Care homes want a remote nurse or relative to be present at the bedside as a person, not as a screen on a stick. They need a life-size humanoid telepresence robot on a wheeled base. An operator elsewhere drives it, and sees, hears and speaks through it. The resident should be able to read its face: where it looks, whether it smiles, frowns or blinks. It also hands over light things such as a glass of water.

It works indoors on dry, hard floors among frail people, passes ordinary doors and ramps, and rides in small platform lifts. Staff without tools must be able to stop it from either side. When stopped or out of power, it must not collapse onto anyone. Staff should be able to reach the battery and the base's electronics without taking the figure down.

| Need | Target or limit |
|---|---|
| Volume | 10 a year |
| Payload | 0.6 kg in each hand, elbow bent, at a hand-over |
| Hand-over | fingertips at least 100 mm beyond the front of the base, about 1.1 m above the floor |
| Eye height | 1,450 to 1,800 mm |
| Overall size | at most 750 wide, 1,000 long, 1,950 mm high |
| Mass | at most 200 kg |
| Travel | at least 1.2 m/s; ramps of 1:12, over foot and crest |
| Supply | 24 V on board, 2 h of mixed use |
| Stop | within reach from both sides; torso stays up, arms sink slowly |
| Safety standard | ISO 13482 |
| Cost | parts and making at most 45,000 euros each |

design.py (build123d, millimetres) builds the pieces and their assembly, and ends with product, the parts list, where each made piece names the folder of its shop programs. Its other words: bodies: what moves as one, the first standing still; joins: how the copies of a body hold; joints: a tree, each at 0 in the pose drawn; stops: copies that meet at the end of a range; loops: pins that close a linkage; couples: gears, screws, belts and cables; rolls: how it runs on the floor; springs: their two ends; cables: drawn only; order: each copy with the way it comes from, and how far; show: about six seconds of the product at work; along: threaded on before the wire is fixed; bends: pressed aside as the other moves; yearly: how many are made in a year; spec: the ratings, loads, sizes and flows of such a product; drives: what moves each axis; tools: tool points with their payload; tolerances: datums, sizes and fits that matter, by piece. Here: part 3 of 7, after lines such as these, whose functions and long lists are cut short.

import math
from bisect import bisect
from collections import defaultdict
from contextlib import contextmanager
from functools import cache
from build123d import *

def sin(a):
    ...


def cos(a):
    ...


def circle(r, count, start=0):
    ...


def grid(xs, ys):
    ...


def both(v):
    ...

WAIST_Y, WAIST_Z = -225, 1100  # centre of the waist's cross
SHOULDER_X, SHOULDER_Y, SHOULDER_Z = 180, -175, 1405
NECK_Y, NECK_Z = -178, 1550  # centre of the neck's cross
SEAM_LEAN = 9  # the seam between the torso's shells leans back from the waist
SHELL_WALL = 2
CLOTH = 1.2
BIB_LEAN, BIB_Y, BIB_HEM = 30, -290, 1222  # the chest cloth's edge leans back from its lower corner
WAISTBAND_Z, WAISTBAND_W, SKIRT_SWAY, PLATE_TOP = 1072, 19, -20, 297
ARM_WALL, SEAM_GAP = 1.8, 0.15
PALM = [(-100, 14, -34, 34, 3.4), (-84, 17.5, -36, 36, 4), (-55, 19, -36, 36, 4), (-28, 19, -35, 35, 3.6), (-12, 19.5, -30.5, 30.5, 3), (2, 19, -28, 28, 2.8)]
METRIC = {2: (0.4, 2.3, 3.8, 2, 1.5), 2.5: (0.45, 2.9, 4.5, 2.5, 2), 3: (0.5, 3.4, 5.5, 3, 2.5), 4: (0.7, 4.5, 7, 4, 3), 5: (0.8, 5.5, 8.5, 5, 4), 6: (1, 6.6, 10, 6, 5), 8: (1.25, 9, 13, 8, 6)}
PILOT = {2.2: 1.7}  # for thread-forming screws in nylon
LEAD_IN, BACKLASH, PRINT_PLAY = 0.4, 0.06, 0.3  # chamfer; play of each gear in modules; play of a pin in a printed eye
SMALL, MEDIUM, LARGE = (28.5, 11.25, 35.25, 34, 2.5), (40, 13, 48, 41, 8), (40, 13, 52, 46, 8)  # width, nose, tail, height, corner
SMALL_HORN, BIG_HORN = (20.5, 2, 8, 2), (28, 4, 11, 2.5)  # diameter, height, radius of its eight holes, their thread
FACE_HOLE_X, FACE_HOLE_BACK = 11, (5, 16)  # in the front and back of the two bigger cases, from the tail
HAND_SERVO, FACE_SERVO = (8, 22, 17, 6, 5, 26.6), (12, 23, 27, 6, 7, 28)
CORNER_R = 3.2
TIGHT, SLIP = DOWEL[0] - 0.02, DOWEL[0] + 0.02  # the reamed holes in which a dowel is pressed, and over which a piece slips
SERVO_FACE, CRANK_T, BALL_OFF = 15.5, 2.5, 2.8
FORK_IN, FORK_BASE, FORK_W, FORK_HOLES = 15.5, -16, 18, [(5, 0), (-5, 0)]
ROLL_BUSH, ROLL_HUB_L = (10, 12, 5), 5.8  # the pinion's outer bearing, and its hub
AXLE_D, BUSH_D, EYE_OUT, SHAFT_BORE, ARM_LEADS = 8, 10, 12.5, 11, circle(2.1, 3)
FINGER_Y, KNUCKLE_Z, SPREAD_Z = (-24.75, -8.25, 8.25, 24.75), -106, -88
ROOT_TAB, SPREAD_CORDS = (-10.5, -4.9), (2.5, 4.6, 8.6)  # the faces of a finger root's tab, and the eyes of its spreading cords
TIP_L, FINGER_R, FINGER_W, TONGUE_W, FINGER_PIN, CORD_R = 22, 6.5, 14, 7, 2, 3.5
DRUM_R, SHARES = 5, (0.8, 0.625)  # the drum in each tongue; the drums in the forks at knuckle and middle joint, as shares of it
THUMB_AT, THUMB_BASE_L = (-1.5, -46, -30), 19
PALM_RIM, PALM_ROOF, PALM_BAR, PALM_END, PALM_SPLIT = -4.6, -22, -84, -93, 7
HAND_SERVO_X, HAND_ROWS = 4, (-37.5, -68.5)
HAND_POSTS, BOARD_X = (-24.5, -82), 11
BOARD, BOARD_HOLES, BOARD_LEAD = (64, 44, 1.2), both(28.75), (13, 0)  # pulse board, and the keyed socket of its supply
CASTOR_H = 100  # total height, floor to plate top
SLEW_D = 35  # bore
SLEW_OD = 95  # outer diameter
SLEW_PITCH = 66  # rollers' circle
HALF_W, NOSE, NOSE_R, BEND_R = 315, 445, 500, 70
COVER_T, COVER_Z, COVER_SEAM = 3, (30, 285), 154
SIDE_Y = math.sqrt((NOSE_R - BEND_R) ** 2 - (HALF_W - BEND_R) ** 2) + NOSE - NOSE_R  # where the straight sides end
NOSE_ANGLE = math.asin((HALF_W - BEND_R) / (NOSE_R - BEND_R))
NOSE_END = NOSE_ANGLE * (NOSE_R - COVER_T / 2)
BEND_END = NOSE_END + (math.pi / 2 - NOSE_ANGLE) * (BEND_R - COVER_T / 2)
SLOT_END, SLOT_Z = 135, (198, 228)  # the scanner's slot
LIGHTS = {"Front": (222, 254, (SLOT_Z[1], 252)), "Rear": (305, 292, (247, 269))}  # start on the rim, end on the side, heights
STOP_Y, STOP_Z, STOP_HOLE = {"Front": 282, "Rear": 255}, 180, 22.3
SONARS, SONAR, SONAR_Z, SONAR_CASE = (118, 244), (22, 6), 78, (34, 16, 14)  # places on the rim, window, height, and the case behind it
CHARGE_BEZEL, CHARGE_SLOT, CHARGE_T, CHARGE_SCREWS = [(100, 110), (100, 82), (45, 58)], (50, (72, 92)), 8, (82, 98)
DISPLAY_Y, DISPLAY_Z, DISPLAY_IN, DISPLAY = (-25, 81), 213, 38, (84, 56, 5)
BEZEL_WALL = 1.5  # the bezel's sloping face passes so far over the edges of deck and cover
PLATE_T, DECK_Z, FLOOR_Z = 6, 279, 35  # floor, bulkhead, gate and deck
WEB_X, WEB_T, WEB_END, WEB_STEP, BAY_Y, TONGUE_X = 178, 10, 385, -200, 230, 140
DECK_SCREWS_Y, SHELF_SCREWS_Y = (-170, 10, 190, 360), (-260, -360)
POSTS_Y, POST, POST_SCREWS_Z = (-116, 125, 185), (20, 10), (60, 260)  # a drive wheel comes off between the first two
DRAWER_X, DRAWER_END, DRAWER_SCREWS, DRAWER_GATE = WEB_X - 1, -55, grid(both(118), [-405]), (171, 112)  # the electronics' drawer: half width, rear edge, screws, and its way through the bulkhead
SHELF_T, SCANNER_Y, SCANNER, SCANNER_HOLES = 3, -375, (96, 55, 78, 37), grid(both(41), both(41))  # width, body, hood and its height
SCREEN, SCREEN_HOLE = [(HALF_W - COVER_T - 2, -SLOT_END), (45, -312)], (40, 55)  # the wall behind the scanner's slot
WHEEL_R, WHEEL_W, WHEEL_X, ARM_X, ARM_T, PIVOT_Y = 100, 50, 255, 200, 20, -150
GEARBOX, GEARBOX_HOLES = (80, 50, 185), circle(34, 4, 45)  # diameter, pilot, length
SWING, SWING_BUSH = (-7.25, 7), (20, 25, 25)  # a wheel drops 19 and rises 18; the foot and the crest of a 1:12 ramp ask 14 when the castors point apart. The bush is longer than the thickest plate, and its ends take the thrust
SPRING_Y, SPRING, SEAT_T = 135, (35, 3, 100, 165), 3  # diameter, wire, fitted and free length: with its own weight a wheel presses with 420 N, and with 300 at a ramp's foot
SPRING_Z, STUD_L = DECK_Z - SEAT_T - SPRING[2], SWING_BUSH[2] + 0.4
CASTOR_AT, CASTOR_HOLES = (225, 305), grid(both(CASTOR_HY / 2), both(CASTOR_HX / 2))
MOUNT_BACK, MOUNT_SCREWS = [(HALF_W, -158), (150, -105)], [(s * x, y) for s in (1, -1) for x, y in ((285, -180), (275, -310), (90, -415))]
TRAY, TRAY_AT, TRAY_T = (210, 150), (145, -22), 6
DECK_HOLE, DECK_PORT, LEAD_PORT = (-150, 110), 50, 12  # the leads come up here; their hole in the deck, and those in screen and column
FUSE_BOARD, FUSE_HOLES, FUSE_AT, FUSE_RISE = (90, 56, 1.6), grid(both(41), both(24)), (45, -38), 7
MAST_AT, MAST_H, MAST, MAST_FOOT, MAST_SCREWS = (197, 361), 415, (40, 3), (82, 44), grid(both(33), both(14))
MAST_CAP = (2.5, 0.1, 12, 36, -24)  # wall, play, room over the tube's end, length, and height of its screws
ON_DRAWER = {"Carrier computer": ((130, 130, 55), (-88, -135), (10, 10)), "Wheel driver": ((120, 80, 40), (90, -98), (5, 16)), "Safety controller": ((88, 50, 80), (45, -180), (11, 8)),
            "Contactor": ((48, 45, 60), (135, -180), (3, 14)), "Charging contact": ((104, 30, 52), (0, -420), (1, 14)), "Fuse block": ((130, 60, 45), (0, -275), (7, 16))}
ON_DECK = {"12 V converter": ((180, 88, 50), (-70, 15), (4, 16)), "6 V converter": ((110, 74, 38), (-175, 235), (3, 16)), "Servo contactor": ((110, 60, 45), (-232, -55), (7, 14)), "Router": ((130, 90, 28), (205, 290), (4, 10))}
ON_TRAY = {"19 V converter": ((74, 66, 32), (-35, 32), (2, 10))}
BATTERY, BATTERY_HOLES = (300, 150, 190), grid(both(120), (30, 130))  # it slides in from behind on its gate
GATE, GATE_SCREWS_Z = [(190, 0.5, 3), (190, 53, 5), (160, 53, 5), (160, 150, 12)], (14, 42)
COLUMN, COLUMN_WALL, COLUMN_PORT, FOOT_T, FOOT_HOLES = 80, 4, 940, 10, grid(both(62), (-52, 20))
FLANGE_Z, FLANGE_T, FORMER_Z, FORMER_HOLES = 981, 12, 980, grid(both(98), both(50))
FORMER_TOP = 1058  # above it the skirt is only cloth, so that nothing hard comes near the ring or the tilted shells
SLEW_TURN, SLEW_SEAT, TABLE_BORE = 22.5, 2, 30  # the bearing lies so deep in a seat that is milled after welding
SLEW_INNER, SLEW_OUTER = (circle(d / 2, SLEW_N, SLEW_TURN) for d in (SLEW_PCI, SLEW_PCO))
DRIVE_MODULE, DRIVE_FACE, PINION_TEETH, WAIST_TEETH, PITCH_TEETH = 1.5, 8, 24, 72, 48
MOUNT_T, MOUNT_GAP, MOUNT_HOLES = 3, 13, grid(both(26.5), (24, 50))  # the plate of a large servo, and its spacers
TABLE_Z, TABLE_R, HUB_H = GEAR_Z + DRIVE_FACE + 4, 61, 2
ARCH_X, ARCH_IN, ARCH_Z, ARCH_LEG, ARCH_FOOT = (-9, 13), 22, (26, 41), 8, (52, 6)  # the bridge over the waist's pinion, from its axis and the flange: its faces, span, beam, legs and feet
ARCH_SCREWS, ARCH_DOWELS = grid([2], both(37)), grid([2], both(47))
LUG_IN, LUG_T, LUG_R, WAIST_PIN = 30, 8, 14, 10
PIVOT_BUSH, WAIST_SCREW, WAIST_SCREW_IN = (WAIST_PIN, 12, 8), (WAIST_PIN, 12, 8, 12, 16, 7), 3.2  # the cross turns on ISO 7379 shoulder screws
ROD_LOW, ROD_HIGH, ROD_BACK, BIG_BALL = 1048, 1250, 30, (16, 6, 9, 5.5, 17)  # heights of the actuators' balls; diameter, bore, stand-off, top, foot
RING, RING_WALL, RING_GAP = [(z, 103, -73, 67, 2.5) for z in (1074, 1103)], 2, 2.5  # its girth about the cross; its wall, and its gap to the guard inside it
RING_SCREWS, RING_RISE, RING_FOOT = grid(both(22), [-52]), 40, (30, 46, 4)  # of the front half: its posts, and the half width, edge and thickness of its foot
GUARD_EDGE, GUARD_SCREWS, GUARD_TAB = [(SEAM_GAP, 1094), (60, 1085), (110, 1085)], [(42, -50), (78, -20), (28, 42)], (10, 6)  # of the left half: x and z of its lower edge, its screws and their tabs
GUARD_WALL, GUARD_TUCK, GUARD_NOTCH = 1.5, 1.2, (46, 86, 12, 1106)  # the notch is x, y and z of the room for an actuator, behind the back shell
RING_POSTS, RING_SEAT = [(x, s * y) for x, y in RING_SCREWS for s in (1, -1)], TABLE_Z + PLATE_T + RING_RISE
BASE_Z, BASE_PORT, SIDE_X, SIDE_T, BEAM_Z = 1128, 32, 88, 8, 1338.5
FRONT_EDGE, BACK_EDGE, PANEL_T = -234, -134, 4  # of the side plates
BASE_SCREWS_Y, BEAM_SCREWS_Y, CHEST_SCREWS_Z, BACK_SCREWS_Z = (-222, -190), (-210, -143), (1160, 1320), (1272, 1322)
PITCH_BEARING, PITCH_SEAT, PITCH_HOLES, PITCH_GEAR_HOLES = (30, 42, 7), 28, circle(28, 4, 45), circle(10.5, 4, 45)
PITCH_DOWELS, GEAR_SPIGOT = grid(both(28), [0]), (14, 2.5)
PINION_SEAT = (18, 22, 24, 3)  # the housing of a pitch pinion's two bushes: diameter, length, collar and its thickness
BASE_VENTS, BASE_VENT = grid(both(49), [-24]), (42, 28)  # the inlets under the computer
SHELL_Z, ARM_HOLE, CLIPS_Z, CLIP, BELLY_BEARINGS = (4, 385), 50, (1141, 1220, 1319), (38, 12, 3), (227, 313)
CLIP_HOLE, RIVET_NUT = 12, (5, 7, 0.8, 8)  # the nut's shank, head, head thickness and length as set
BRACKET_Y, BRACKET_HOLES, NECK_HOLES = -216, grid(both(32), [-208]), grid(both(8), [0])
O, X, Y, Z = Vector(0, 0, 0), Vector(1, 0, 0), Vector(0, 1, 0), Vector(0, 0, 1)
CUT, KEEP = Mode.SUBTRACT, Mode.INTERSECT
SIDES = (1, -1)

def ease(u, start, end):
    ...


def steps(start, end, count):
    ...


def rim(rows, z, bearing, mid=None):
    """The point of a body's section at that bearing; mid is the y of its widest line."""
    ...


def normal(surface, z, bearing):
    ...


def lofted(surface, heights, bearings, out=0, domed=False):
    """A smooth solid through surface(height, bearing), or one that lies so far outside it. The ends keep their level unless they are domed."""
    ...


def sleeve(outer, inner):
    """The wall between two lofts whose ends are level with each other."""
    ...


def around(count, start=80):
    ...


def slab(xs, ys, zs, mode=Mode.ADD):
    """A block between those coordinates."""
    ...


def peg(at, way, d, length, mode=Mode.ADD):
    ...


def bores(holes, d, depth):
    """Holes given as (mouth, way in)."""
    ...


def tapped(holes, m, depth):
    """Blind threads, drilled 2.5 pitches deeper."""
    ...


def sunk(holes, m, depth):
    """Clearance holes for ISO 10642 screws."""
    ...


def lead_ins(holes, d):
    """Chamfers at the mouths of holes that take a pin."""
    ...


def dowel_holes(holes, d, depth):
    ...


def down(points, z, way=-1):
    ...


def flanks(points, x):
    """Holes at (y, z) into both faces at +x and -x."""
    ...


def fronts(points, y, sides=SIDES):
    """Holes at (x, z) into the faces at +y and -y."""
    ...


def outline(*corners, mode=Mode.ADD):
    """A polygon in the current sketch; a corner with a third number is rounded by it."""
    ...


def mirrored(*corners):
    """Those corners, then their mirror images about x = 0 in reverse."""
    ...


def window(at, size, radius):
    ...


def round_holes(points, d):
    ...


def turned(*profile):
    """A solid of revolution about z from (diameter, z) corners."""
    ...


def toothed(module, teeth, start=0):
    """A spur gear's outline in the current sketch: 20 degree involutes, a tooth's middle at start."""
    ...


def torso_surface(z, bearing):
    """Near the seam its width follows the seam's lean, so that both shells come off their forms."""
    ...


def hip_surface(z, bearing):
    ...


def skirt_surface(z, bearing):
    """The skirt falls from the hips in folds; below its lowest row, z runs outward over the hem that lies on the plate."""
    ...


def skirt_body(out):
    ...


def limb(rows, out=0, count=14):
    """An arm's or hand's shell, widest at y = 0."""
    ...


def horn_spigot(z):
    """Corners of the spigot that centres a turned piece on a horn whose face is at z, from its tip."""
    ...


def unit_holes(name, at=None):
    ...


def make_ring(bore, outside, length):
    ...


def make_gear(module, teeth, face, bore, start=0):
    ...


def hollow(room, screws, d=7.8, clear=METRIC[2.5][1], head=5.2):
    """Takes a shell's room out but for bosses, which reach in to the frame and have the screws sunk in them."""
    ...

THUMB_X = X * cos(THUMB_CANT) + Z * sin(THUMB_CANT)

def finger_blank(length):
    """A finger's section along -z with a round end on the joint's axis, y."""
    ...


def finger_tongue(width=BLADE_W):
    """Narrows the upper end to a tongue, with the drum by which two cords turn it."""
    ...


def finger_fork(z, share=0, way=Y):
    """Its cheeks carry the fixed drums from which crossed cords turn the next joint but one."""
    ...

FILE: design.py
def make_touch_pad():
    """Origin in its seat; its rubber dome faces -x."""
    with BuildPart() as pad:
        with BuildSketch(Plane.YZ):
            RectangleRounded(9, 11, 4)
        extrude(amount=-2.2)
        fillet(pad.edges().group_by(Axis.X)[0], 1.5)
    return pad.part


def make_finger_root():
    """Carries a finger's first joint; its tab lies in the palm's bar and turns there to spread the finger."""
    rise, top = SPREAD_Z - KNUCKLE_Z, PALM_END - KNUCKLE_Z - 1.5
    with BuildPart() as root:
        add(finger_blank(16).moved(Pos(0, 0, 16)))
        finger_fork(0, SHARES[0])
        with BuildSketch(Plane.XY.offset(FINGER_R + 0.4)):  # the bridge over the fork reaches under the tab
            with Locations(((ROOT_TAB[0] + FINGER_R) / 2, 0)):
                RectangleRounded(FINGER_R - ROOT_TAB[0], FINGER_W, 3.2)
        extrude(amount=rise)
        slab(both(12), both(10), (top, 30), CUT)
        with BuildSketch(Plane.YZ.offset(ROOT_TAB[0])):
            SlotCenterPoint((0, (top + rise) / 2), (0, rise), 6.6)
        extrude(amount=ROOT_TAB[1] - ROOT_TAB[0])
        bores(down([(x, 0) for x in both(CORD_R)], rise), 2.6, rise - 5)
        bores(down(grid([SPREAD_CORDS[0]], both(SPREAD_CORDS[1])), rise), 1.5, rise - SPREAD_CORDS[2] + 0.75)  # the spreading cords go down here, come out at the sides,
        bores(fronts([SPREAD_CORDS[::2]], FINGER_W / 2), 1.5, FINGER_W / 2 - SPREAD_CORDS[1])  # and are tied round the corner between the two holes
        peg((-12, 0, rise), X, FINGER_PIN + PRINT_PLAY, 12, CUT)
    return root.part


def make_thumb_root():
    with BuildPart() as root:
        with BuildSketch(Plane.XY.offset(FINGER_R + 1)):
            RectangleRounded(2 * FINGER_R, 2 * FINGER_R, 3.2)
        extrude(amount=-THUMB_BASE_L - 2 * FINGER_R - 2)
        for plane, centre, end in ((Plane.XZ, -40, 0), (Plane.YZ, 20, -THUMB_BASE_L)):
            with BuildSketch(plane):
                SlotCenterPoint((0, centre), (0, end), 2 * FINGER_R)
            extrude(amount=10, both=True, mode=KEEP)
        slab(both(4.8), both(1.3), (-5, -THUMB_BASE_L), CUT)
        slab(both(1.3), both(4.8), (-FINGER_R - 0.4, -THUMB_BASE_L), CUT)
        finger_tongue(TONGUE_W)
        finger_fork(-THUMB_BASE_L, SHARES[0], X)
    return root.part


def hand_servos():
    """The eight servos of a hand: what each moves, its column, the height of its axis, and the way its tail points."""
    reach = HAND_SERVO[1] / 2 - HAND_SERVO[3]
    upper = [(name, y, HAND_ROWS[0] - tail * reach, tail) for name, y, tail in zip(("thumb swing", "thumb curl", "index tip", "spread"), FINGER_Y, (-1, 1, -1, -1))]
    return upper + [(name, y, HAND_ROWS[1] + reach, -1) for name, y in zip(("index", "middle", "ring", "little"), FINGER_Y)]


def hand_opening(gap):
    return both(60), (PALM_SPLIT + gap, 30), (PALM_ROOF + 1.5 - gap, PALM_BAR - 2 + gap)


@cache
def make_left_palm():
    deck = HAND_SERVO_X - HAND_SERVO[4]
    thumb = Plane(THUMB_AT, THUMB_X, THUMB_X.cross(Y))
    with BuildPart() as room:  # the wrist's cup, and the rooms on either side of the servo deck
        slab(both(30), both(50), (FORK_BASE - CRANK_T, PALM_RIM + 2))
        for xs in ((-30, deck - 4), (deck, 30)):
            slab(xs, both(50), (PALM_BAR, PALM_ROOF))
        add(limb(PALM, -ARM_WALL, 8), mode=KEEP)
    with BuildPart() as palm:
        add(limb(PALM, 0, 8))
        slab(both(60), both(60), (PALM_END, PALM_RIM), KEEP)
        for s in SIDES:  # the thumb's lugs
            with BuildSketch(thumb.offset(s * (TONGUE_W / 2 + 0.25))):
                outline((6, 17), (6, -6, 5.5), (-4, -6, 4), (-4, 17))
            extrude(amount=s * 3.25)
        add(room.part, mode=CUT)
        ys, xs, zs = hand_opening(0)
        slab(xs, ys, zs, CUT)
        for z in HAND_POSTS:
            peg((deck - 1, 0, z), X, 5, BOARD_X - deck + 1)
        bores([(Vector(BOARD_X, 0, z), -X) for z in HAND_POSTS], PILOT[2.2], 8)
        for y, z in grid(FINGER_Y, HAND_ROWS):  # servo windows
            slab((deck - 5, deck), [y + v for v in both(HAND_SERVO[0] / 2 + 0.2)], [z + v for v in both(HAND_SERVO[1] / 2 + 0.2)], CUT)
        bores([(Vector(deck, y, z + v), -X) for y, z in grid(FINGER_Y, HAND_ROWS) for v in both(HAND_SERVO[5] / 2)], PILOT[2.2], 4)
        for at, way in down(FORK_HOLES, FORK_BASE - CRANK_T):  # brass inserts for the wrist's fork
            peg(at, way, 7.6, 4.5)
            peg(at, way, 4, 4.1, CUT)
        slab((BOARD_X + 0.5, BOARD_X + 5.5), both(9.5), (FORK_BASE, PALM_ROOF), CUT)  # the hand's lead comes in here with its plug
        for y in FINGER_Y:  # pockets of the finger roots, and windows for the cords
            play = 5 if abs(y) > 20 else 3.5
            slab((ROOT_TAB[0] - 0.2, ROOT_TAB[1] + 0.2), [y + v for v in both(play)], (PALM_END, PALM_BAR), CUT)
            slab((ROOT_TAB[1] + 0.2, 9), [y + v for v in both(5.6)], (PALM_END, SPREAD_Z - 2.5), CUT)
            slab((0.5, 9), [y + v for v in both(5.6)], (PALM_END, PALM_BAR), CUT)
            peg((0.5, y, SPREAD_Z), -X, FINGER_PIN - 0.05, 20, CUT)
        with BuildSketch(thumb):  # the window for its cords
            outline(*mirrored((6, 16.5), (6, 0)))
        extrude(amount=TONGUE_W / 2, both=True, mode=CUT)
        peg(thumb.origin - thumb.z_dir * 10, thumb.z_dir, FINGER_PIN - 0.05, 20, CUT)
    return palm.part


def make_right_palm():
    with BuildPart() as palm:
        add(mirror(make_left_palm(), Plane.YZ, mode=Mode.PRIVATE))
    return palm.part


def hand_back_screws():
    return [(Vector(BOARD_X + BOARD[2], 0, z), -X) for z in HAND_POSTS]


def make_hand_back():
    with BuildPart() as back:
        add(limb(PALM, 0, 8))
        ys, xs, zs = hand_opening(0.2)
        slab(xs, ys, zs, KEEP)
        hollow(limb(PALM, -ARM_WALL, 8), hand_back_screws(), 6.8, 2.5, 4.6)
    return back.part


def make_pulse_board():
    with BuildPart() as board:
        with BuildSketch():
            RectangleRounded(BOARD[0], BOARD[1], 4)
            with Locations([(x, 0) for x in BOARD_HOLES]):
                Circle(1.25, mode=CUT)
        extrude(amount=BOARD[2])
    return board.part


# ---------------------------------------------------------------- Carrier
def on_side(y):
    """The place on the rim that lies so far from the axle, toward the apex."""
    return BEND_END + SIDE_Y - y


def rim_point(s, inset=0, z=0):
    """A point so far inside the covers' outer face. The nose is drawn; the tail is the same, turned round."""
    along = abs(s)
    if along <= NOSE_END:
        centre, r, angle = Vector(0, NOSE_R - NOSE), NOSE_R, along / (NOSE_R - COVER_T / 2)
    else:
        centre, r, angle = Vector(HALF_W - BEND_R, max(along - BEND_END, 0) - SIDE_Y), BEND_R, NOSE_ANGLE + (min(along, BEND_END) - NOSE_END) / (BEND_R - COVER_T / 2)
    p = centre + Vector(math.sin(angle), -math.cos(angle)) * (r - inset)
    return Vector(math.copysign(p.X, s), p.Y, z)


def rim_hole(s, z, inset=0):
    return rim_point(s, inset, z), rim_point(s, 1) - rim_point(s)


def rim_edges(start, end, inset, z=0):
    knots = [start, *(s for s in (-BEND_END, -NOSE_END, NOSE_END, BEND_END) if start < s < end), end]
    return [Edge.make_line(rim_point(a, inset, z), rim_point(b, inset, z)) if abs(a + b) > 2 * BEND_END else Edge.make_three_point_arc(*(rim_point(s, inset, z) for s in steps(a, b, 2))) for a, b in zip(knots, knots[1:])]


def band(ends, insets, zs, mode=Mode.ADD):
    """A strip along the rim."""
    edges = [edge for inset in insets for edge in rim_edges(*ends, inset, zs[0])] + [Edge.make_line(*(rim_point(s, inset, zs[0]) for inset in insets)) for s in ends]
    add(Solid.extrude(Face(Wire(edges)), Z * (zs[1] - zs[0])), mode=mode)


def plan(inset, mode=Mode.ADD):
    """The carrier's outline in the current sketch."""
    half = rim_edges(-on_side(0), on_side(0), inset)
    face = Face(Wire(half + [edge.rotate(Axis.Z, 180) for edge in half]))
    add(face if face.normal_at().Z > 0 else -face, mode=mode)


def light_openings(end):
    start, stop, zs = LIGHTS[end]
    return [(sorted((s * start, s * on_side(stop))), zs) for s in SIDES]


def cover_blank(end):
    """Half the length along the rim, the heights, the openings as (places on the rim, heights), and the places of the buttons."""
    openings = [([s * at + v for v in both(-SONAR[0] / 2)], [SONAR_Z + v for v in both(-SONAR[1] / 2)]) for s in SIDES for at in SONARS]
    if end == "Front":
        openings += [(both(-on_side(SLOT_END)), (SLOT_Z[0], COVER_Z[1])), (both(-CHARGE_SLOT[0]), CHARGE_SLOT[1]), ([on_side(-y) for y in DISPLAY_Y], (DISPLAY_Z, COVER_Z[1]))]
    else:
        openings += light_openings(end)
    return on_side(COVER_SEAM * (-1 if end == "Front" else 1) + 0.5), COVER_Z, openings, [*both(on_side(STOP_Y[end])), *[0] * (end == "Rear")]


def band_blank():
    """The strip over the scanner's slot, which is welded into the front cover and ground flush."""
    return on_side(SLOT_END), (SLOT_Z[1], COVER_Z[1]), light_openings("Front")


def rolled(length, heights, openings, buttons=()):
    band(both(-length), (0, COVER_T), heights)
    for ends, zs in openings:
        band(ends, (-1, COVER_T + 1), zs, CUT)
    for s in buttons:
        bores([rim_hole(s, STOP_Z)], STOP_HOLE, COVER_T + 1)


def cover_screws(end):
    ys = [-y for y in POSTS_Y if y < COVER_SEAM] if end == "Front" else [y for y in POSTS_Y if y > COVER_SEAM]
    return [rim_hole(s * on_side(y), z) for s in SIDES for y in ys for z in POST_SCREWS_Z]


def charge_screws(inset):
    return [rim_hole(s, CHARGE_SCREWS[1], inset) for s in both(CHARGE_SCREWS[0])]


def make_cover(end):
    with BuildPart() as cover:
        rolled(*cover_blank(end))
        sunk(cover_screws(end), 4, COVER_T)
        if end == "Front":
            bores(charge_screws(-0.1), 3, COVER_T + 1)
    return cover.part


def make_front_cover():
    return make_cover("Front")


def make_front_band():
    with BuildPart() as strip:
        rolled(*band_blank())
    return strip.part


def make_rear_cover():
    return make_cover("Rear")


def make_charge_bezel():
    with BuildPart() as bezel:
        band(both(-CHARGE_BEZEL[0][0] - 5), (-CHARGE_T, 0), COVER_Z)
        add(Solid.make_loft([Wire.make_polygon([Vector(r * math.tan(s / NOSE_R), NOSE_R - NOSE - r, z) for s, z in mirrored(*CHARGE_BEZEL)]) for r in (NOSE_R - 20, NOSE_R + 20)], True), mode=KEEP)
        band(both(-CHARGE_SLOT[0]), (-CHARGE_T - 1, 1), CHARGE_SLOT[1], CUT)
        sunk(charge_screws(-CHARGE_T), 3, CHARGE_T + 1)
    return bezel.part


def light_band(end, more, insets, shorter=0):
    """Part of a corner light; z = 0 is its middle, so that it serves both sides."""
    start, stop, (low, high) = LIGHTS[end]
    band((start - more + shorter, on_side(stop) + more - shorter), insets, both(-(high - low) / 2 - more))


def make_light_lens(end):
    with BuildPart() as lens:
        light_band(end, -0.3, (0, COVER_T + 0.1), 2)
        light_band(end, 3, (COVER_T + 0.05, COVER_T + 2))
    return lens.part


def make_front_lens():
    return make_light_lens("Front")


def make_rear_lens():
    return make_light_lens("Rear")


def make_light_strip(end):
    with BuildPart() as strip:
        light_band(end, -6, (COVER_T + 2.03, COVER_T + 4))
    return strip.part


DISPLAY_SLOPE = Plane(origin=(-DISPLAY_IN / 2, 0, (DISPLAY_Z - COVER_Z[1]) / 2), x_dir=Y, z_dir=(COVER_Z[1] - DISPLAY_Z, 0, DISPLAY_IN)).offset(BEZEL_WALL)
BEZEL_HOLES = grid([-DISPLAY_IN / 2], both((DISPLAY_Y[1] - DISPLAY_Y[0]) / 2 + 5))


def make_display_bezel():
    """Origin on the deck's edge, in the middle of the recess."""
    half, drop = (DISPLAY_Y[1] - DISPLAY_Y[0]) / 2, DISPLAY_Z - COVER_Z[1]
    with BuildPart() as bezel:
        with BuildSketch(Plane.XZ):  # the frame lies on the deck and on the cover
            outline((2, 2, 2), (-DISPLAY_IN - 8, 2), (-DISPLAY_IN - 8, 0), (0, 0), (0, drop - 10), (2, drop - 10))
        extrude(amount=half + 10, both=True)
        with BuildSketch(Plane.XZ):
            outline((0, 0), (0.3 - DISPLAY_IN, 0), (0.3 - DISPLAY_IN, -16), (-9, drop + 0.3), (0, drop + 0.3))
        extrude(amount=half - 0.3, both=True)
        with BuildSketch(DISPLAY_SLOPE):
            Rectangle(2 * half - 6, 100)
        extrude(amount=50, mode=CUT)
        with BuildSketch(DISPLAY_SLOPE):
            RectangleRounded(DISPLAY[0] + 0.6, DISPLAY[1] + 0.6, 2)
        extrude(amount=-DISPLAY[2], mode=CUT)
        peg(DISPLAY_SLOPE.origin, -DISPLAY_SLOPE.z_dir, 14, 20, CUT)
        bores(down(BEZEL_HOLES, 2), METRIC[3][1], 2)
    return bezel.part

def make_floor():
    with BuildPart() as floor:
        with BuildSketch():
            half = [(TONGUE_X, NOSE), (TONGUE_X, BAY_Y, 20), (HALF_W, BAY_Y)]
            outline(*mirrored(*half, *((c[0], -c[1], *c[2:]) for c in half[::-1])))
            plan(COVER_T + 0.5, KEEP)
            for s in SIDES:  # the wheels go on through these bays
                window((s * (ARM_X - 4 + 100), 0), (200, 2 * WHEEL_R - 6), 8)
            window((0, 315), (200, 120), 20)
        extrude(amount=PLATE_T)
        bores(down(DRAWER_SCREWS, PLATE_T), 5, PLATE_T)
    return floor.part


def swung(angle):
    """y and z of a wheel's axle when its swing arm has risen by that angle."""
    return PIVOT_Y * (1 - cos(angle)), WHEEL_R - PIVOT_Y * sin(angle)


def make_web():
    """Drawn in the carrier's y and z."""
    low, pad, shelf = FLOOR_Z + PLATE_T, CASTOR_H + WEB_T, SLOT_Z[0] - SHELF_T
    with BuildPart() as web:
        with BuildSketch():
            outline((-BAY_Y, low), (BAY_Y, low), (BAY_Y, pad, 5), (WEB_END, pad, 5), (WEB_END, DECK_Z, 5), (WEB_STEP, DECK_Z, 5), (WEB_STEP, shelf, 1), (-WEB_END, shelf, 5), (-WEB_END, pad, 5), (-BAY_Y, pad, 5))
            for at, size in (((-95, 215), (140, 70)), ((100, 215), (170, 70)), ((290, 195), (130, 110)), ((-290, 152), (130, 36))):
                window(at, size, 16)
            (y, z), width = swung(SWING[1]), GEARBOX[0] + 3.6  # the gearbox stops at the top of this arch, and below on the floor
            SlotCenterPoint((y, low), (y, z + GEARBOX[0] / 2 + 0.1 - width / 2), width, mode=CUT)
            round_holes([(PIVOT_Y, WHEEL_R)], 20.2)
        extrude(amount=WEB_T)
        tapped([(Vector(y, z, WEB_T / 2), -Y) for ys, z in ((DECK_SCREWS_Y, DECK_Z), (SHELF_SCREWS_Y, shelf)) for y in ys], 5, 12)
        tapped([(Vector(BAY_Y, low + z, WEB_T / 2), -X) for z in GATE_SCREWS_Z], 5, 12)
    return web.part


def make_bulkhead():
    """A portal between the webs. The drawer passes through it, and its feet hold the drawer's edges down."""
    top, foot, (half, height) = SLOT_Z[0] - SHELF_T - FLOOR_Z - PLATE_T - 5, PLATE_T + 0.5, DRAWER_GATE
    with BuildPart() as bulkhead:
        with BuildSketch():
            outline(*mirrored((WEB_X, top), (WEB_X, foot), (half, foot), (half, 20, 10), (half - 8, 32, 10), (half - 8, height, 25)))
        extrude(amount=PLATE_T)
    return bulkhead.part


def make_drawer():
    """Carries all the carrier's electronics. With the front cover off and their leads unplugged through the webs' windows, it slides out of the nose; deck and android stay on."""
    with BuildPart() as drawer:
        with BuildSketch():
            outline(*mirrored((DRAWER_X - 6, DRAWER_END, 3), (DRAWER_X, DRAWER_END - 20, 10), (DRAWER_X, -BAY_Y, 3), (TONGUE_X, -BAY_Y, 20), (TONGUE_X, -NOSE)))
            plan(COVER_T + 1, KEEP)
            round_holes(DRAWER_SCREWS, METRIC[5][1] + 0.5)
            window((0, -355), (120, 40), 15)  # a grip
        extrude(amount=PLATE_T)
        bores(down([p for name in ON_DRAWER for p in unit_holes(name)], PLATE_T), 4, PLATE_T)
    return drawer.part


def gate_screws():
    return grid(both(WEB_X + WEB_T / 2), GATE_SCREWS_Z)


def make_battery_gate():
    """Closes the bay behind the battery, ties the webs together, and is the battery's handle."""
    with BuildPart() as gate:
        with BuildSketch():
            outline(*mirrored(*GATE))
            round_holes(gate_screws(), METRIC[5][1] + 0.5)
            round_holes(BATTERY_HOLES, METRIC[6][1])
            window((0, 75), (190, 100), 20)
        extrude(amount=PLATE_T)
    return gate.part


def make_castor_pad():
    with BuildPart() as pad:
        with BuildSketch():
            RectangleRounded(116, 92, 8)
        extrude(amount=WEB_T)
        bores(down(CASTOR_HOLES, WEB_T), 8, WEB_T)
    return pad.part


def make_cover_post():
    with BuildPart() as post:
        slab(both(POST[1] / 2), both(POST[0] / 2), (FLOOR_Z + PLATE_T, DECK_Z))
        bores([(Vector(POST[1] / 2, 0, z), -X) for z in POST_SCREWS_Z], 4, POST[1])
    return post.part


def make_swing_stud():
    """Origin on the web's outer face."""
    collar = ARM_X - WEB_X - WEB_T - (STUD_L - ARM_T) / 2
    with BuildPart() as stud:
        turned((0, 1 - WEB_T), (19, 1 - WEB_T), (20, 1.5 - WEB_T), (20, 0), (32, 0), (32, collar), (19.95, collar), (19.95, collar + STUD_L - 0.5), (19, collar + STUD_L), (0, collar + STUD_L))
        tapped(down([(0, 0)], collar + STUD_L), 8, 18)
    return stud.part


def make_swing_arm():
    """Origin on the wheel's axle; x runs along the carrier."""
    seat = SPRING_Z - SEAT_T - WHEEL_R
    with BuildPart() as arm:
        with BuildSketch():
            outline((PIVOT_Y - 26, -24, 22), (0, -56, 80), (75, -30, 30), (SPRING_Y + 20, seat - 40, 20), (SPRING_Y + 20, seat, 4), (SPRING_Y - 24, seat, 4), (45, 50, 30), (-20, 54, 60), (PIVOT_Y - 26, 24, 22))
            round_holes([(0, 0)], GEARBOX[1] + 0.8)
            round_holes([(PIVOT_Y, 0)], SWING_BUSH[1])
        extrude(amount=ARM_T)
        bores(down(GEARBOX_HOLES, ARM_T), METRIC[6][1], ARM_T)
        tapped([(Vector(SPRING_Y, seat, ARM_T / 2), -Y)], 8, 12)
    return arm.part


def make_wheel_spring():
    return make_ring(SPRING[0] - 2 * SPRING[1], SPRING[0], SPRING[2])


def make_spring_seat():
    spigot = SPRING[0] - 2 * SPRING[1] - 0.6
    with BuildPart() as seat:
        turned((METRIC[8][1], 0), (SPRING[0] + 1, 0), (SPRING[0] + 1, SEAT_T), (spigot, SEAT_T), (spigot, SEAT_T + 3), (spigot - 4, SEAT_T + 8), (15, SEAT_T + 8), (15, SEAT_T), (METRIC[8][1], SEAT_T))
    return seat.part


def make_scanner_shelf():
    with BuildPart() as shelf:
        with BuildSketch():
            (x0, y0), (x1, y1) = SCREEN
            outline(*mirrored((x1, y1 + 8), (x0, y0 + 8), (HALF_W, y0 + 8), (HALF_W, -NOSE)))
            plan(COVER_T + 0.5, KEEP)
            round_holes([(0, SCANNER_Y)], SCANNER[2] + 1)
            round_holes([(x, SCANNER_Y + y) for x, y in SCANNER_HOLES], METRIC[4][1])
            round_holes(grid(both(WEB_X + WEB_T / 2), SHELF_SCREWS_Y), METRIC[5][1])
        extrude(amount=SHELF_T)
    return shelf.part


SCREEN_ANGLE = math.degrees(math.atan2(SCREEN[0][1] - SCREEN[1][1], SCREEN[0][0] - SCREEN[1][0]))


def screen_hole(side):
    """For the lead of a front light."""
    (x, y), along = SCREEN[0], Vector(side * cos(SCREEN_ANGLE), sin(SCREEN_ANGLE))
    return Vector(side * x, y, SCREEN_HOLE[1]) - along * SCREEN_HOLE[0], Vector(-side * sin(SCREEN_ANGLE), cos(SCREEN_ANGLE))


def make_scanner_screen():
    (x0, y0), (x1, y1), t = *SCREEN, SHELF_T
    with BuildPart() as screen:
        with BuildSketch():
            right = [(x1, y1, 2 * t), (x0, y0), (x0 - t * sin(SCREEN_ANGLE), y0 + t * cos(SCREEN_ANGLE)), (x1 - t * sin(SCREEN_ANGLE / 2) / cos(SCREEN_ANGLE / 2), y1 + t, t)]
            outline(*mirrored(*right))
        extrude(amount=DECK_Z - SLOT_Z[0])
        bores([screen_hole(s) for s in SIDES], LEAD_PORT, t)
    return screen.part


def tray_screws(at=TRAY_AT):
    return grid([at[0] + v for v in both(TRAY[0] / 2 - 9)], [at[1] + TRAY[1] / 2 - 9]) + [(at[0] + 9 - TRAY[0] / 2, at[1] + 9 - TRAY[1] / 2)]


def bezel_screws():
    return [(HALF_W + x, sum(DISPLAY_Y) / 2 + y) for x, y in BEZEL_HOLES]


def make_deck():
    with BuildPart() as deck:
        with BuildSketch():
            plan(COVER_T + 0.3)
            outline((HALF_W, DISPLAY_Y[0]), (HALF_W, DISPLAY_Y[1]), (HALF_W - DISPLAY_IN, DISPLAY_Y[1]), (HALF_W - DISPLAY_IN, DISPLAY_Y[0]), mode=CUT)
            round_holes([(0, WAIST_Y), DECK_HOLE], DECK_PORT)
        extrude(amount=PLATE_T)
        sunk(down(grid(both(WEB_X + WEB_T / 2), DECK_SCREWS_Y), PLATE_T), 5, PLATE_T)
        for m, points in ((3, bezel_screws()), (4, tray_screws() + [p for name in ON_DECK for p in unit_holes(name)]), (5, mast_points(MAST_SCREWS)), (SHAFT_BORE, mast_points([(0, 0)])), (6, MOUNT_SCREWS), (8, grid(both(ARM_X + ARM_T / 2), [SPRING_Y]))):
            bores(down(points, PLATE_T), m, PLATE_T)
    return deck.part


def make_mounting_plate():
    t = PLATE_TOP - COVER_Z[1]
    with BuildPart() as plate:
        with BuildSketch():
            outline(*mirrored((*MOUNT_BACK[1], 60), MOUNT_BACK[0], (HALF_W, -NOSE)))
            plan(1, KEEP)
            round_holes([(0, WAIST_Y)], 50)
        extrude(amount=t)
        sunk(down(MOUNT_SCREWS, t), 6, t)
        bores(down([(x, WAIST_Y + y) for x, y in FOOT_HOLES], t), 8, t)
    return plate.part


def make_tray():
    with BuildPart() as tray:
        with BuildSketch():
            RectangleRounded(*TRAY, 6)
        extrude(amount=TRAY_T)
        bores(down(tray_screws((0, 0)), TRAY_T), METRIC[4][1], TRAY_T)
        bores(down([p for name in ON_TRAY for p in unit_holes(name)], TRAY_T), 4, TRAY_T)
        bores(down([(FUSE_AT[0] + x, FUSE_AT[1] + y) for x, y in FUSE_HOLES], TRAY_T), 3, TRAY_T)
    return tray.part


def mast_points(points):
    """Points about both masts, on the deck."""
    return [(s * MAST_AT[0] + x, MAST_AT[1] + y) for s in SIDES for x, y in points]


def make_mast_foot():
    with BuildPart() as foot:
        with BuildSketch():
            RectangleRounded(*MAST_FOOT, 10)
            round_holes([(0, 0)], 16)
            round_holes(MAST_SCREWS, METRIC[5][1])
        extrude(amount=PLATE_T)
    return foot.part


def make_stop_mast():
    (side, wall), length = MAST, MAST_H - MAST_CAP[2] - PLATE_T
    with BuildPart() as mast:
        with BuildSketch():
            Rectangle(side, side)
            Rectangle(side - 2 * wall, side - 2 * wall, mode=CUT)
        extrude(amount=length)
        bores(fronts([(0, length + MAST_CAP[2] + MAST_CAP[4])], side / 2), 3, wall)
    return mast.part


def mast_cap_screws():
    wall, play, _, _, z = MAST_CAP
    return fronts([(0, z)], MAST[0] / 2 + play + wall)


def make_mast_cap():
    """Origin in its top, which is the button's panel. Its shoulder rests on the mast's end."""
    (side, thick), (wall, play, room, length, _) = MAST, MAST_CAP
    with BuildPart() as cap:
        with BuildSketch():
            RectangleRounded(side + 2 * (play + wall), side + 2 * (play + wall), 2)
        extrude(amount=-length)
        slab(both(side / 2 - thick), both(side / 2 - thick), (-COVER_T, -room), CUT)
        slab(both(side / 2 + play), both(side / 2 + play), (-room, -length), CUT)
        peg(O, -Z, STOP_HOLE, COVER_T, CUT)
        bores(mast_cap_screws(), METRIC[3][1], wall)
    return cap.part


def make_fuse_board():
    with BuildPart() as board:
        with BuildSketch():
            RectangleRounded(*FUSE_BOARD[:2], 3)
            round_holes(FUSE_HOLES, 3.2)
        extrude(amount=FUSE_BOARD[2])
    return board.part


# ---------------------------------------------------------------- Pedestal and waist
def make_column_foot():
    with BuildPart() as foot:
        with BuildSketch():
            outline(*mirrored((78, -68, 14), (78, 36, 14), (52, 47, 10)))
            round_holes([(0, 0)], 50)
            round_holes(FOOT_HOLES, METRIC[8][1] + 1)
        extrude(amount=FOOT_T)
    return foot.part


def make_column():
    with BuildPart() as column:
        with BuildSketch():
            RectangleRounded(COLUMN, COLUMN, 2 * COLUMN_WALL)
            window((0, 0), (COLUMN - 2 * COLUMN_WALL,) * 2, COLUMN_WALL)
        extrude(amount=FLANGE_Z - PLATE_TOP - FOOT_T)
        peg((COLUMN / 2, 0, COLUMN_PORT - PLATE_TOP - FOOT_T), -X, LEAD_PORT, COLUMN_WALL, CUT)  # the waist servo's lead
    return column.part


def centres(teeth):
    return DRIVE_MODULE * (PINION_TEETH + teeth) / 2


def make_column_flange():
    nose, half = centres(WAIST_TEETH) - LARGE[1] - 1, LARGE[0] / 2 + 1
    with BuildPart() as flange:
        with BuildSketch():
            outline(*mirrored((108, -62, 10), (132, -36, 6), (132, 36, 6), (108, 62, 10)))
            outline((nose, -half, 5), (140, -half), (140, half), (nose, half, 5), mode=CUT)
            round_holes([(0, 0)], SLEW_PITCH + 6)
            window((-90, 0), (50, 50), 12)
        extrude(amount=FLANGE_T)
        bores(down(SLEW_OUTER + [(centres(WAIST_TEETH) + y, x) for x, y in MOUNT_HOLES], FLANGE_T), 4, FLANGE_T)
        bores(down(FORMER_HOLES, FLANGE_T), METRIC[3][1], FLANGE_T)
        bores(down([(centres(WAIST_TEETH) + x, y) for x, y in ARCH_SCREWS], FLANGE_T), 4, FLANGE_T)
        dowel_holes(down([(centres(WAIST_TEETH) + x, y) for x, y in ARCH_DOWELS], FLANGE_T), TIGHT, FLANGE_T)
        bores(down([(0, 0)], FLANGE_T), SLEW_OD + 0.02, SLEW_SEAT)
    return flange.part


def former_body(out):
    """The hips, drawn in where the skirt's folds begin."""
    def surface(z, bearing):
        p = hip_surface(z, bearing)
        return p - Vector(p.X, p.Y - WAIST_Y).normalized() * 2.4 * ease(z, 1040, FORMER_Z)
    return lofted(surface, steps(FORMER_Z, FORMER_TOP, 10), around(32), out)


def make_hip_former():
    with BuildPart() as former:
        holes = down([(x, WAIST_Y + y) for x, y in FORMER_HOLES], FLANGE_Z + FLANGE_T, 1)
        for at, way in holes:
            peg(at, way, 11, 90)
            slab((at.X, 2 * at.X), [at.Y + v for v in both(1.2)], (at.Z, FORMER_TOP + 5))  # a rib ties each post to the wall
        add(former_body(-1.5), mode=KEEP)
        add(sleeve(former_body(-0.3), former_body(-2.7)))
        bores(holes, 4, 8)
    return former.part


def make_skirt():
    with BuildPart() as skirt:
        add(sleeve(skirt_body(CLOTH), skirt_body(0)))
    return skirt.part


@cache
def waistband_body(out):
    return lofted(skirt_surface, [1038, 1046, 1053, 1058, 1064, WAISTBAND_Z], around(48), out)


def make_waistband():
    with BuildPart() as waistband:
        add(sleeve(waistband_body(2 * CLOTH + 0.1), waistband_body(CLOTH + 0.1)))
        split(bisect_by=Plane.XY.offset(WAISTBAND_Z - WAISTBAND_W))
    return waistband.part


def make_servo_plate():
    """Lies on a large servo's front face."""
    with BuildPart() as plate:
        with BuildSketch():
            outline(*mirrored((32, 17, 3), (32, 56, 3)))
            round_holes(MOUNT_HOLES, METRIC[4][1])
            round_holes(servo_plate_holes(), METRIC[2.5][1])
        extrude(amount=MOUNT_T)
    return plate.part


def servo_plate_holes():
    return grid(both(FACE_HOLE_X), [LARGE[2] - back for back in FACE_HOLE_BACK])


def pinion_journal(start, length):
    """Corners of the journal on which a pinion runs in its own two bushes; they begin so far over the horn."""
    d = PIVOT_BUSH[0] - 0.02
    return [(14, DRIVE_FACE), (14, start - 0.5), (d, start - 0.5), (d, start + length), (d - 1.6, start + length + 0.8), (0, start + length + 0.8)]


WAIST_JOURNAL = pinion_journal(ARCH_Z[0] - MOUNT_GAP - BIG_HORN[1], ARCH_Z[1] - ARCH_Z[0])
PITCH_JOURNAL = pinion_journal(MOUNT_GAP + MOUNT_T - BIG_HORN[1], PINION_SEAT[1])


def make_horn_pinion(journal):
    with BuildPart() as pinion:
        add(make_gear(DRIVE_MODULE, PINION_TEETH, DRIVE_FACE, 0, 180 / PINION_TEETH))
        turned((0, horn_spigot(0)[0][1]), *horn_spigot(0), (0, 0))
        turned((0, DRIVE_FACE), *journal)
        bores(down(circle(BIG_HORN[2], 4), DRIVE_FACE), METRIC[2.5][1], DRIVE_FACE)
        bores(down(circle(BIG_HORN[2], 4), DRIVE_FACE), 5, 3)
    return pinion.part


def make_drive_pinion():
    return make_horn_pinion(WAIST_JOURNAL)


def make_pitch_pinion():
    return make_horn_pinion(PITCH_JOURNAL)


def make_pinion_housing():
    """Pressed into the side plate up to its collar. Origin in the plate's inner face."""
    d, length, collar, t = PINION_SEAT
    bore = PIVOT_BUSH[1]
    with BuildPart() as housing:
        turned((bore, LEAD_IN), (bore + 2 * LEAD_IN, 0), (d - 2 * LEAD_IN, 0), (d + 0.04, LEAD_IN), (d + 0.04, SIDE_T), (collar, SIDE_T), (collar, SIDE_T + t), (d, SIDE_T + t), (d, length), (bore + 2 * LEAD_IN, length), (bore, length - LEAD_IN))
    return housing.part


def make_waist_bridge():
    """An arch over the waist's pinion, dowelled to the flange. Its two bushes set the centre distance and take the tooth force, 500 N at peak."""
    (low, top), (reach, foot), leg = ARCH_Z, ARCH_FOOT, ARCH_IN + ARCH_LEG
    with BuildPart() as bridge:
        with BuildSketch(Plane.YZ.offset(ARCH_X[0])):
            outline(*mirrored((ARCH_IN, low, CORNER_R), (ARCH_IN, 0), (reach, 0), (reach, foot, 2), (leg, foot, CORNER_R), (leg, low + 4, 6), (12, top, 6)))
        extrude(amount=ARCH_X[1] - ARCH_X[0])
        bores(down([(0, 0)], top), ROLL_BUSH[1], top - low)
        lead_ins(down([(0, 0)], top), ROLL_BUSH[1])
        bores(down(ARCH_SCREWS, foot), METRIC[4][1], foot)
        dowel_holes(down(ARCH_DOWELS, 0, 1), SLIP, foot)
    return bridge.part


def waist_hubs():
    """Corners of the waist gear's lower hub, with its spigot in the bearing's inner ring, and of its upper hub."""
    d, hub, top = SLEW_D - 0.02, SLEW_PITCH - 8, DRIVE_FACE + 2 * HUB_H
    return [(TABLE_BORE, -SLEW_SEAT - 3), (d - 2 * LEAD_IN, -SLEW_SEAT - 3), (d, LEAD_IN - SLEW_SEAT - 3), (d, -SLEW_SEAT), (hub, -SLEW_SEAT), (hub, HUB_H)], [(hub, top - HUB_H), (hub, top), (TABLE_BORE, top)]


def make_waist_gear():
    """Its hubs bear on the bearing's inner ring and carry the table."""
    height, (lower, upper) = DRIVE_FACE + 2 * HUB_H, waist_hubs()
    with BuildPart() as gear:
        with BuildSketch(Plane.XY.offset(HUB_H)):
            toothed(DRIVE_MODULE, WAIST_TEETH)
            round_holes([(0, 0)], TABLE_BORE)
        extrude(amount=DRIVE_FACE)
        turned(*lower, *upper)
        bores(down(SLEW_INNER, height), METRIC[4][1], height + SLEW_SEAT)
    return gear.part


def make_waist_table():
    with BuildPart() as table:
        with BuildSketch():
            Circle(TABLE_R)
            round_holes([(0, 0)], TABLE_BORE + 1)
        extrude(amount=PLATE_T)
        bores(down(SLEW_INNER, PLATE_T), METRIC[4][1], PLATE_T)
        bores(down(RING_POSTS, PLATE_T), 4, PLATE_T)
    return table.part


def make_lower_lug():
    """Origin at the cross; its tail carries an actuator's ball."""
    foot, ball = TABLE_Z + PLATE_T - WAIST_Z, ROD_LOW - WAIST_Z
    with BuildPart() as lug:
        with BuildSketch():
            outline((-28, foot), (ROD_BACK + 12, foot), (ROD_BACK + 12, ball + 11, 10), (LUG_R, ball + 11, 8), (LUG_R, LUG_R, LUG_R - 1), (-LUG_R, LUG_R, LUG_R - 1), (-LUG_R, -20, 20))
        extrude(amount=LUG_T)
        bores(down([(0, 0)], LUG_T), PIVOT_BUSH[1], LUG_T)
        bores(down([(ROD_BACK, ball)], LUG_T), BIG_BALL[1], LUG_T)
    return lug.part


def make_upper_lug():
    with BuildPart() as lug:
        with BuildSketch():
            outline(*mirrored((LUG_R + 4, BASE_Z - WAIST_Z), (LUG_R - 1, -LUG_R, LUG_R - 2)))
        extrude(amount=LUG_T)
        bores(down([(0, 0)], LUG_T), PIVOT_BUSH[1], LUG_T)
    return lug.part


def make_waist_cross():
    half = LUG_IN - 0.3  # the lugs are welded
    with BuildPart() as cross:
        Box(2 * half, 2 * half, 2 * WAIST_PIN)
        chamfer(cross.edges().filter_by(Axis.Z), 16)
        Cylinder(14, 2 * WAIST_PIN, mode=CUT)
        holes = flanks([(0, 0)], half) + fronts([(0, 0)], half)
        bores(holes, WAIST_SCREW[2], half - 10)
        bores(holes, WAIST_PIN, WAIST_SCREW_IN)
    return cross.part


def ring_body(less, low, high, tuck=0):
    """Each meridian is an arc about the cross, so that the gaps to the shells and to the guard stay the same at every tilt. tuck draws its lower edge in."""
    def surface(z, bearing):
        p = rim(RING, RING[0][0], bearing, 0)
        girth = Vector(p.X, p.Y)
        return girth.normalized() * math.sqrt((girth.length - less - tuck * ease(z, WAIST_Z + 4, low - 4)) ** 2 - (z - WAIST_Z) ** 2) + Z * z
    return lofted(surface, steps(low, high, 6), around(32))


def ring_half(side):
    """Half of the band between skirt and torso, with the foot by which it stands on its posts."""
    (half, edge, thick), low, top = RING_FOOT, RING[0][0], RING[1][0]
    with BuildPart() as ring:
        slab(both(half), (side * edge, side * 80), (RING_SEAT, RING_SEAT + thick))
        add(ring_body(RING_WALL / 2, RING_SEAT - 1, top), mode=KEEP)
        add(sleeve(ring_body(0, RING_SEAT, top), ring_body(RING_WALL, RING_SEAT, top)))
        with BuildSketch(Plane.XZ.offset(-side * SEAM_GAP)):
            outline(*mirrored((half, RING_SEAT - 1), (half + 6, low), (110, low), (110, top + 1)))
        extrude(amount=-side * 80, mode=KEEP)
        bores(down(ring_screws(side), RING_SEAT + thick), METRIC[4][1], thick)
    return ring.part


def ring_screws(side):
    return [(x, -side * y) for x, y in RING_SCREWS]


def make_waist_ring():
    return ring_half(-1)


def make_waist_ring_mate():
    return ring_half(1)


@cache
def make_waist_guard():
    """The left half. It hangs from the torso and slides inside the ring, and shuts the gap that opens under the shells' edge as they tilt."""
    less, low, (inner, outer, front, floor) = RING_WALL + RING_GAP, GUARD_EDGE[-1][1] - 1, GUARD_NOTCH
    with BuildPart() as guard:
        with BuildSketch(Plane.XY.offset(BASE_Z)):
            for x, y in GUARD_SCREWS:
                SlotCenterPoint((1.5 * x, 1.5 * y), (x, y), GUARD_TAB[0])
        extrude(amount=-GUARD_TAB[1])
        add(ring_body(less + GUARD_WALL / 2, low, BASE_Z + 1), mode=KEEP)
        add(sleeve(*(ring_body(v, low, BASE_Z + 1, GUARD_TUCK) for v in (less, less + GUARD_WALL))))
        with BuildSketch(Plane.XZ):
            outline(*GUARD_EDGE, (GUARD_EDGE[-1][0], BASE_Z), (SEAM_GAP, BASE_Z))
        extrude(amount=80, both=True, mode=KEEP)
        slab((inner, outer), (front, 80), (floor, BASE_Z + 1), CUT)
        bores(down(GUARD_SCREWS, BASE_Z), 4, GUARD_TAB[1])
        bores(down(ring_screws(1), BASE_Z), 9, BASE_Z - floor)  # for the ring's screws and their driver
    return guard.part


def make_waist_guard_mate():
    with BuildPart() as guard:
        add(mirror(make_waist_guard(), Plane.YZ, mode=Mode.PRIVATE))
    return guard.part


# ---------------------------------------------------------------- Torso
LEAN = Pos(0, WAIST_Y, WAIST_Z) * Rot(-SEAM_LEAN, 0, 0)  # the shells are drawn with their seam at y = 0
BIB = Pos(0, BIB_Y, BIB_HEM) * Rot(-BIB_LEAN, 0, 0)


def spot(surface, z, bearing, out=0):
    """A hole square to a sculpted surface, its mouth so far outside it."""
    way = normal(surface, z, bearing)
    return surface(z, bearing) + way * out, -way


def belly_screws(out):
    return [spot(torso_surface, BASE_Z + PLATE_T / 2, b, out) for b in BELLY_BEARINGS]


def clip_seats():
    """For each clip: its middle on the heads of its two rivet nuts, the way in, and the way along it toward the back."""
    seats = []
    for z in CLIPS_Z:
        for b, s in ((0, 1), (180, -1)):
            turns = [5 * v * CLIP_HOLE / (torso_surface(z, b + 5 * v) - torso_surface(z, b)).length for v in both(-s)]
            front, back = (torso_surface(z, b + turn) for turn in turns)
            along, out = (back - front).normalized(), normal(torso_surface, z, b)
            out = (out - along * out.dot(along)).normalized()
            seats.append(((front + back) / 2 + out * (RIVET_NUT[2] + 0.3), -out, along))
    return seats


def clip_screws(side):
    return [(at + along * side * CLIP_HOLE, way) for at, way, along in clip_seats()]


def make_torso_base():
    """Drawn about the waist's axis; its front corners lie against the shell."""
    at, way = belly_screws(-SHELL_WALL - 0.8)[1]
    corner, along, edge = at - Y * WAIST_Y, way.cross(Z).normalized() * 8, SIDE_X + SIDE_T + 2
    with BuildPart() as base:
        with BuildSketch():
            outline(*mirrored((30, -72, 10), tuple(corner - along)[:2], tuple(corner + along)[:2], (edge, -25, 10), (edge, 43, 4), (SIDE_X - 3, 43, 2), (SIDE_X - 3, 4, 6), (36, 4, 6), (36, 48, 6)))
            round_holes([(0, 0)], BASE_PORT)
            round_holes(RING_SCREWS, 10)  # for the ring's screws and their driver
            round_holes([(s * x, y) for s in SIDES for x, y in GUARD_SCREWS], METRIC[3][1])
            for at in BASE_VENTS:
                window(at, BASE_VENT, 6)
        extrude(amount=PLATE_T)
        sunk(down(grid(both(SIDE_X + SIDE_T / 2), [y - WAIST_Y for y in BASE_SCREWS_Y]), 0, 1), 4, PLATE_T)
        tapped([(at - Vector(0, WAIST_Y, BASE_Z), way) for at, way in belly_screws(-SHELL_WALL)], 3, 8)
    return base.part


def pitch_servo_holes():
    return [(x, -centres(PITCH_TEETH) - y) for x, y in MOUNT_HOLES]


def make_side_plate():
    """Drawn in the robot's y and z, about the shoulder's axis."""
    at = lambda y, z, *r: (y - SHOULDER_Y, z - SHOULDER_Z, *r)
    foot = BASE_Z + PLATE_T
    with BuildPart() as plate:
        with BuildSketch():
            outline(at(FRONT_EDGE, foot), at(WAIST_Y + 45, foot), at(BACK_EDGE, 1255, 30), at(BACK_EDGE, 1360, 30), (34, 34, 30), (-34, 34, 30), at(FRONT_EDGE, 1350, 30))
            round_holes([(0, 0)], PITCH_BEARING[1] - 3)
            outline(at(-222, 1156, 6), at(-186, 1156, 6), at(-160, 1228, 6), at(-222, 1228, 6), mode=CUT)
        extrude(amount=SIDE_T)
        bores(down(PITCH_HOLES + pitch_servo_holes(), SIDE_T), 4, SIDE_T)
        bores(down(PITCH_DOWELS, SIDE_T), TIGHT, SIDE_T)
        bores(down([(0, -centres(PITCH_TEETH))], SIDE_T), PINION_SEAT[0], SIDE_T)
        bores(down([at(WAIST_Y + ROD_BACK, ROD_HIGH)], SIDE_T), BIG_BALL[1], SIDE_T)
        bores(down([at(y, BEAM_Z + SIDE_T / 2) for y in BEAM_SCREWS_Y], SIDE_T), METRIC[4][1], SIDE_T)
        edges = [(at(y, foot), Y) for y in BASE_SCREWS_Y] + [(at(FRONT_EDGE, z), X) for z in CHEST_SCREWS_Z] + [(at(BACK_EDGE, z), -X) for z in BACK_SCREWS_Z]
        tapped([(Vector(*p, SIDE_T / 2), way) for p, way in edges], 4, 8)
    return plate.part


def make_shoulder_beam():
    """Drawn in the robot's x and y; the pitch servos and their pinions lie in its notches."""
    front, back = SHOULDER_Y - 23, SHOULDER_Y + 23
    with BuildPart() as beam:
        with BuildSketch():
            outline(*mirrored((SIDE_X, BRACKET_Y - 6), (SIDE_X, front), (21, front, 4), (21, back, 4), (SIDE_X, back), (SIDE_X, BACK_EDGE)))
        extrude(amount=SIDE_T)
        bores(down([(x, NECK_Y + y) for x, y in NECK_HOLES], SIDE_T), METRIC[4][1], SIDE_T)
        bores(down(BRACKET_HOLES, SIDE_T), 4, SIDE_T)
        tapped(flanks([(y, SIDE_T / 2) for y in BEAM_SCREWS_Y], SIDE_X), 4, 10)
    return beam.part


def panel_screws(heights):
    return grid(both(SIDE_X + SIDE_T / 2), heights)
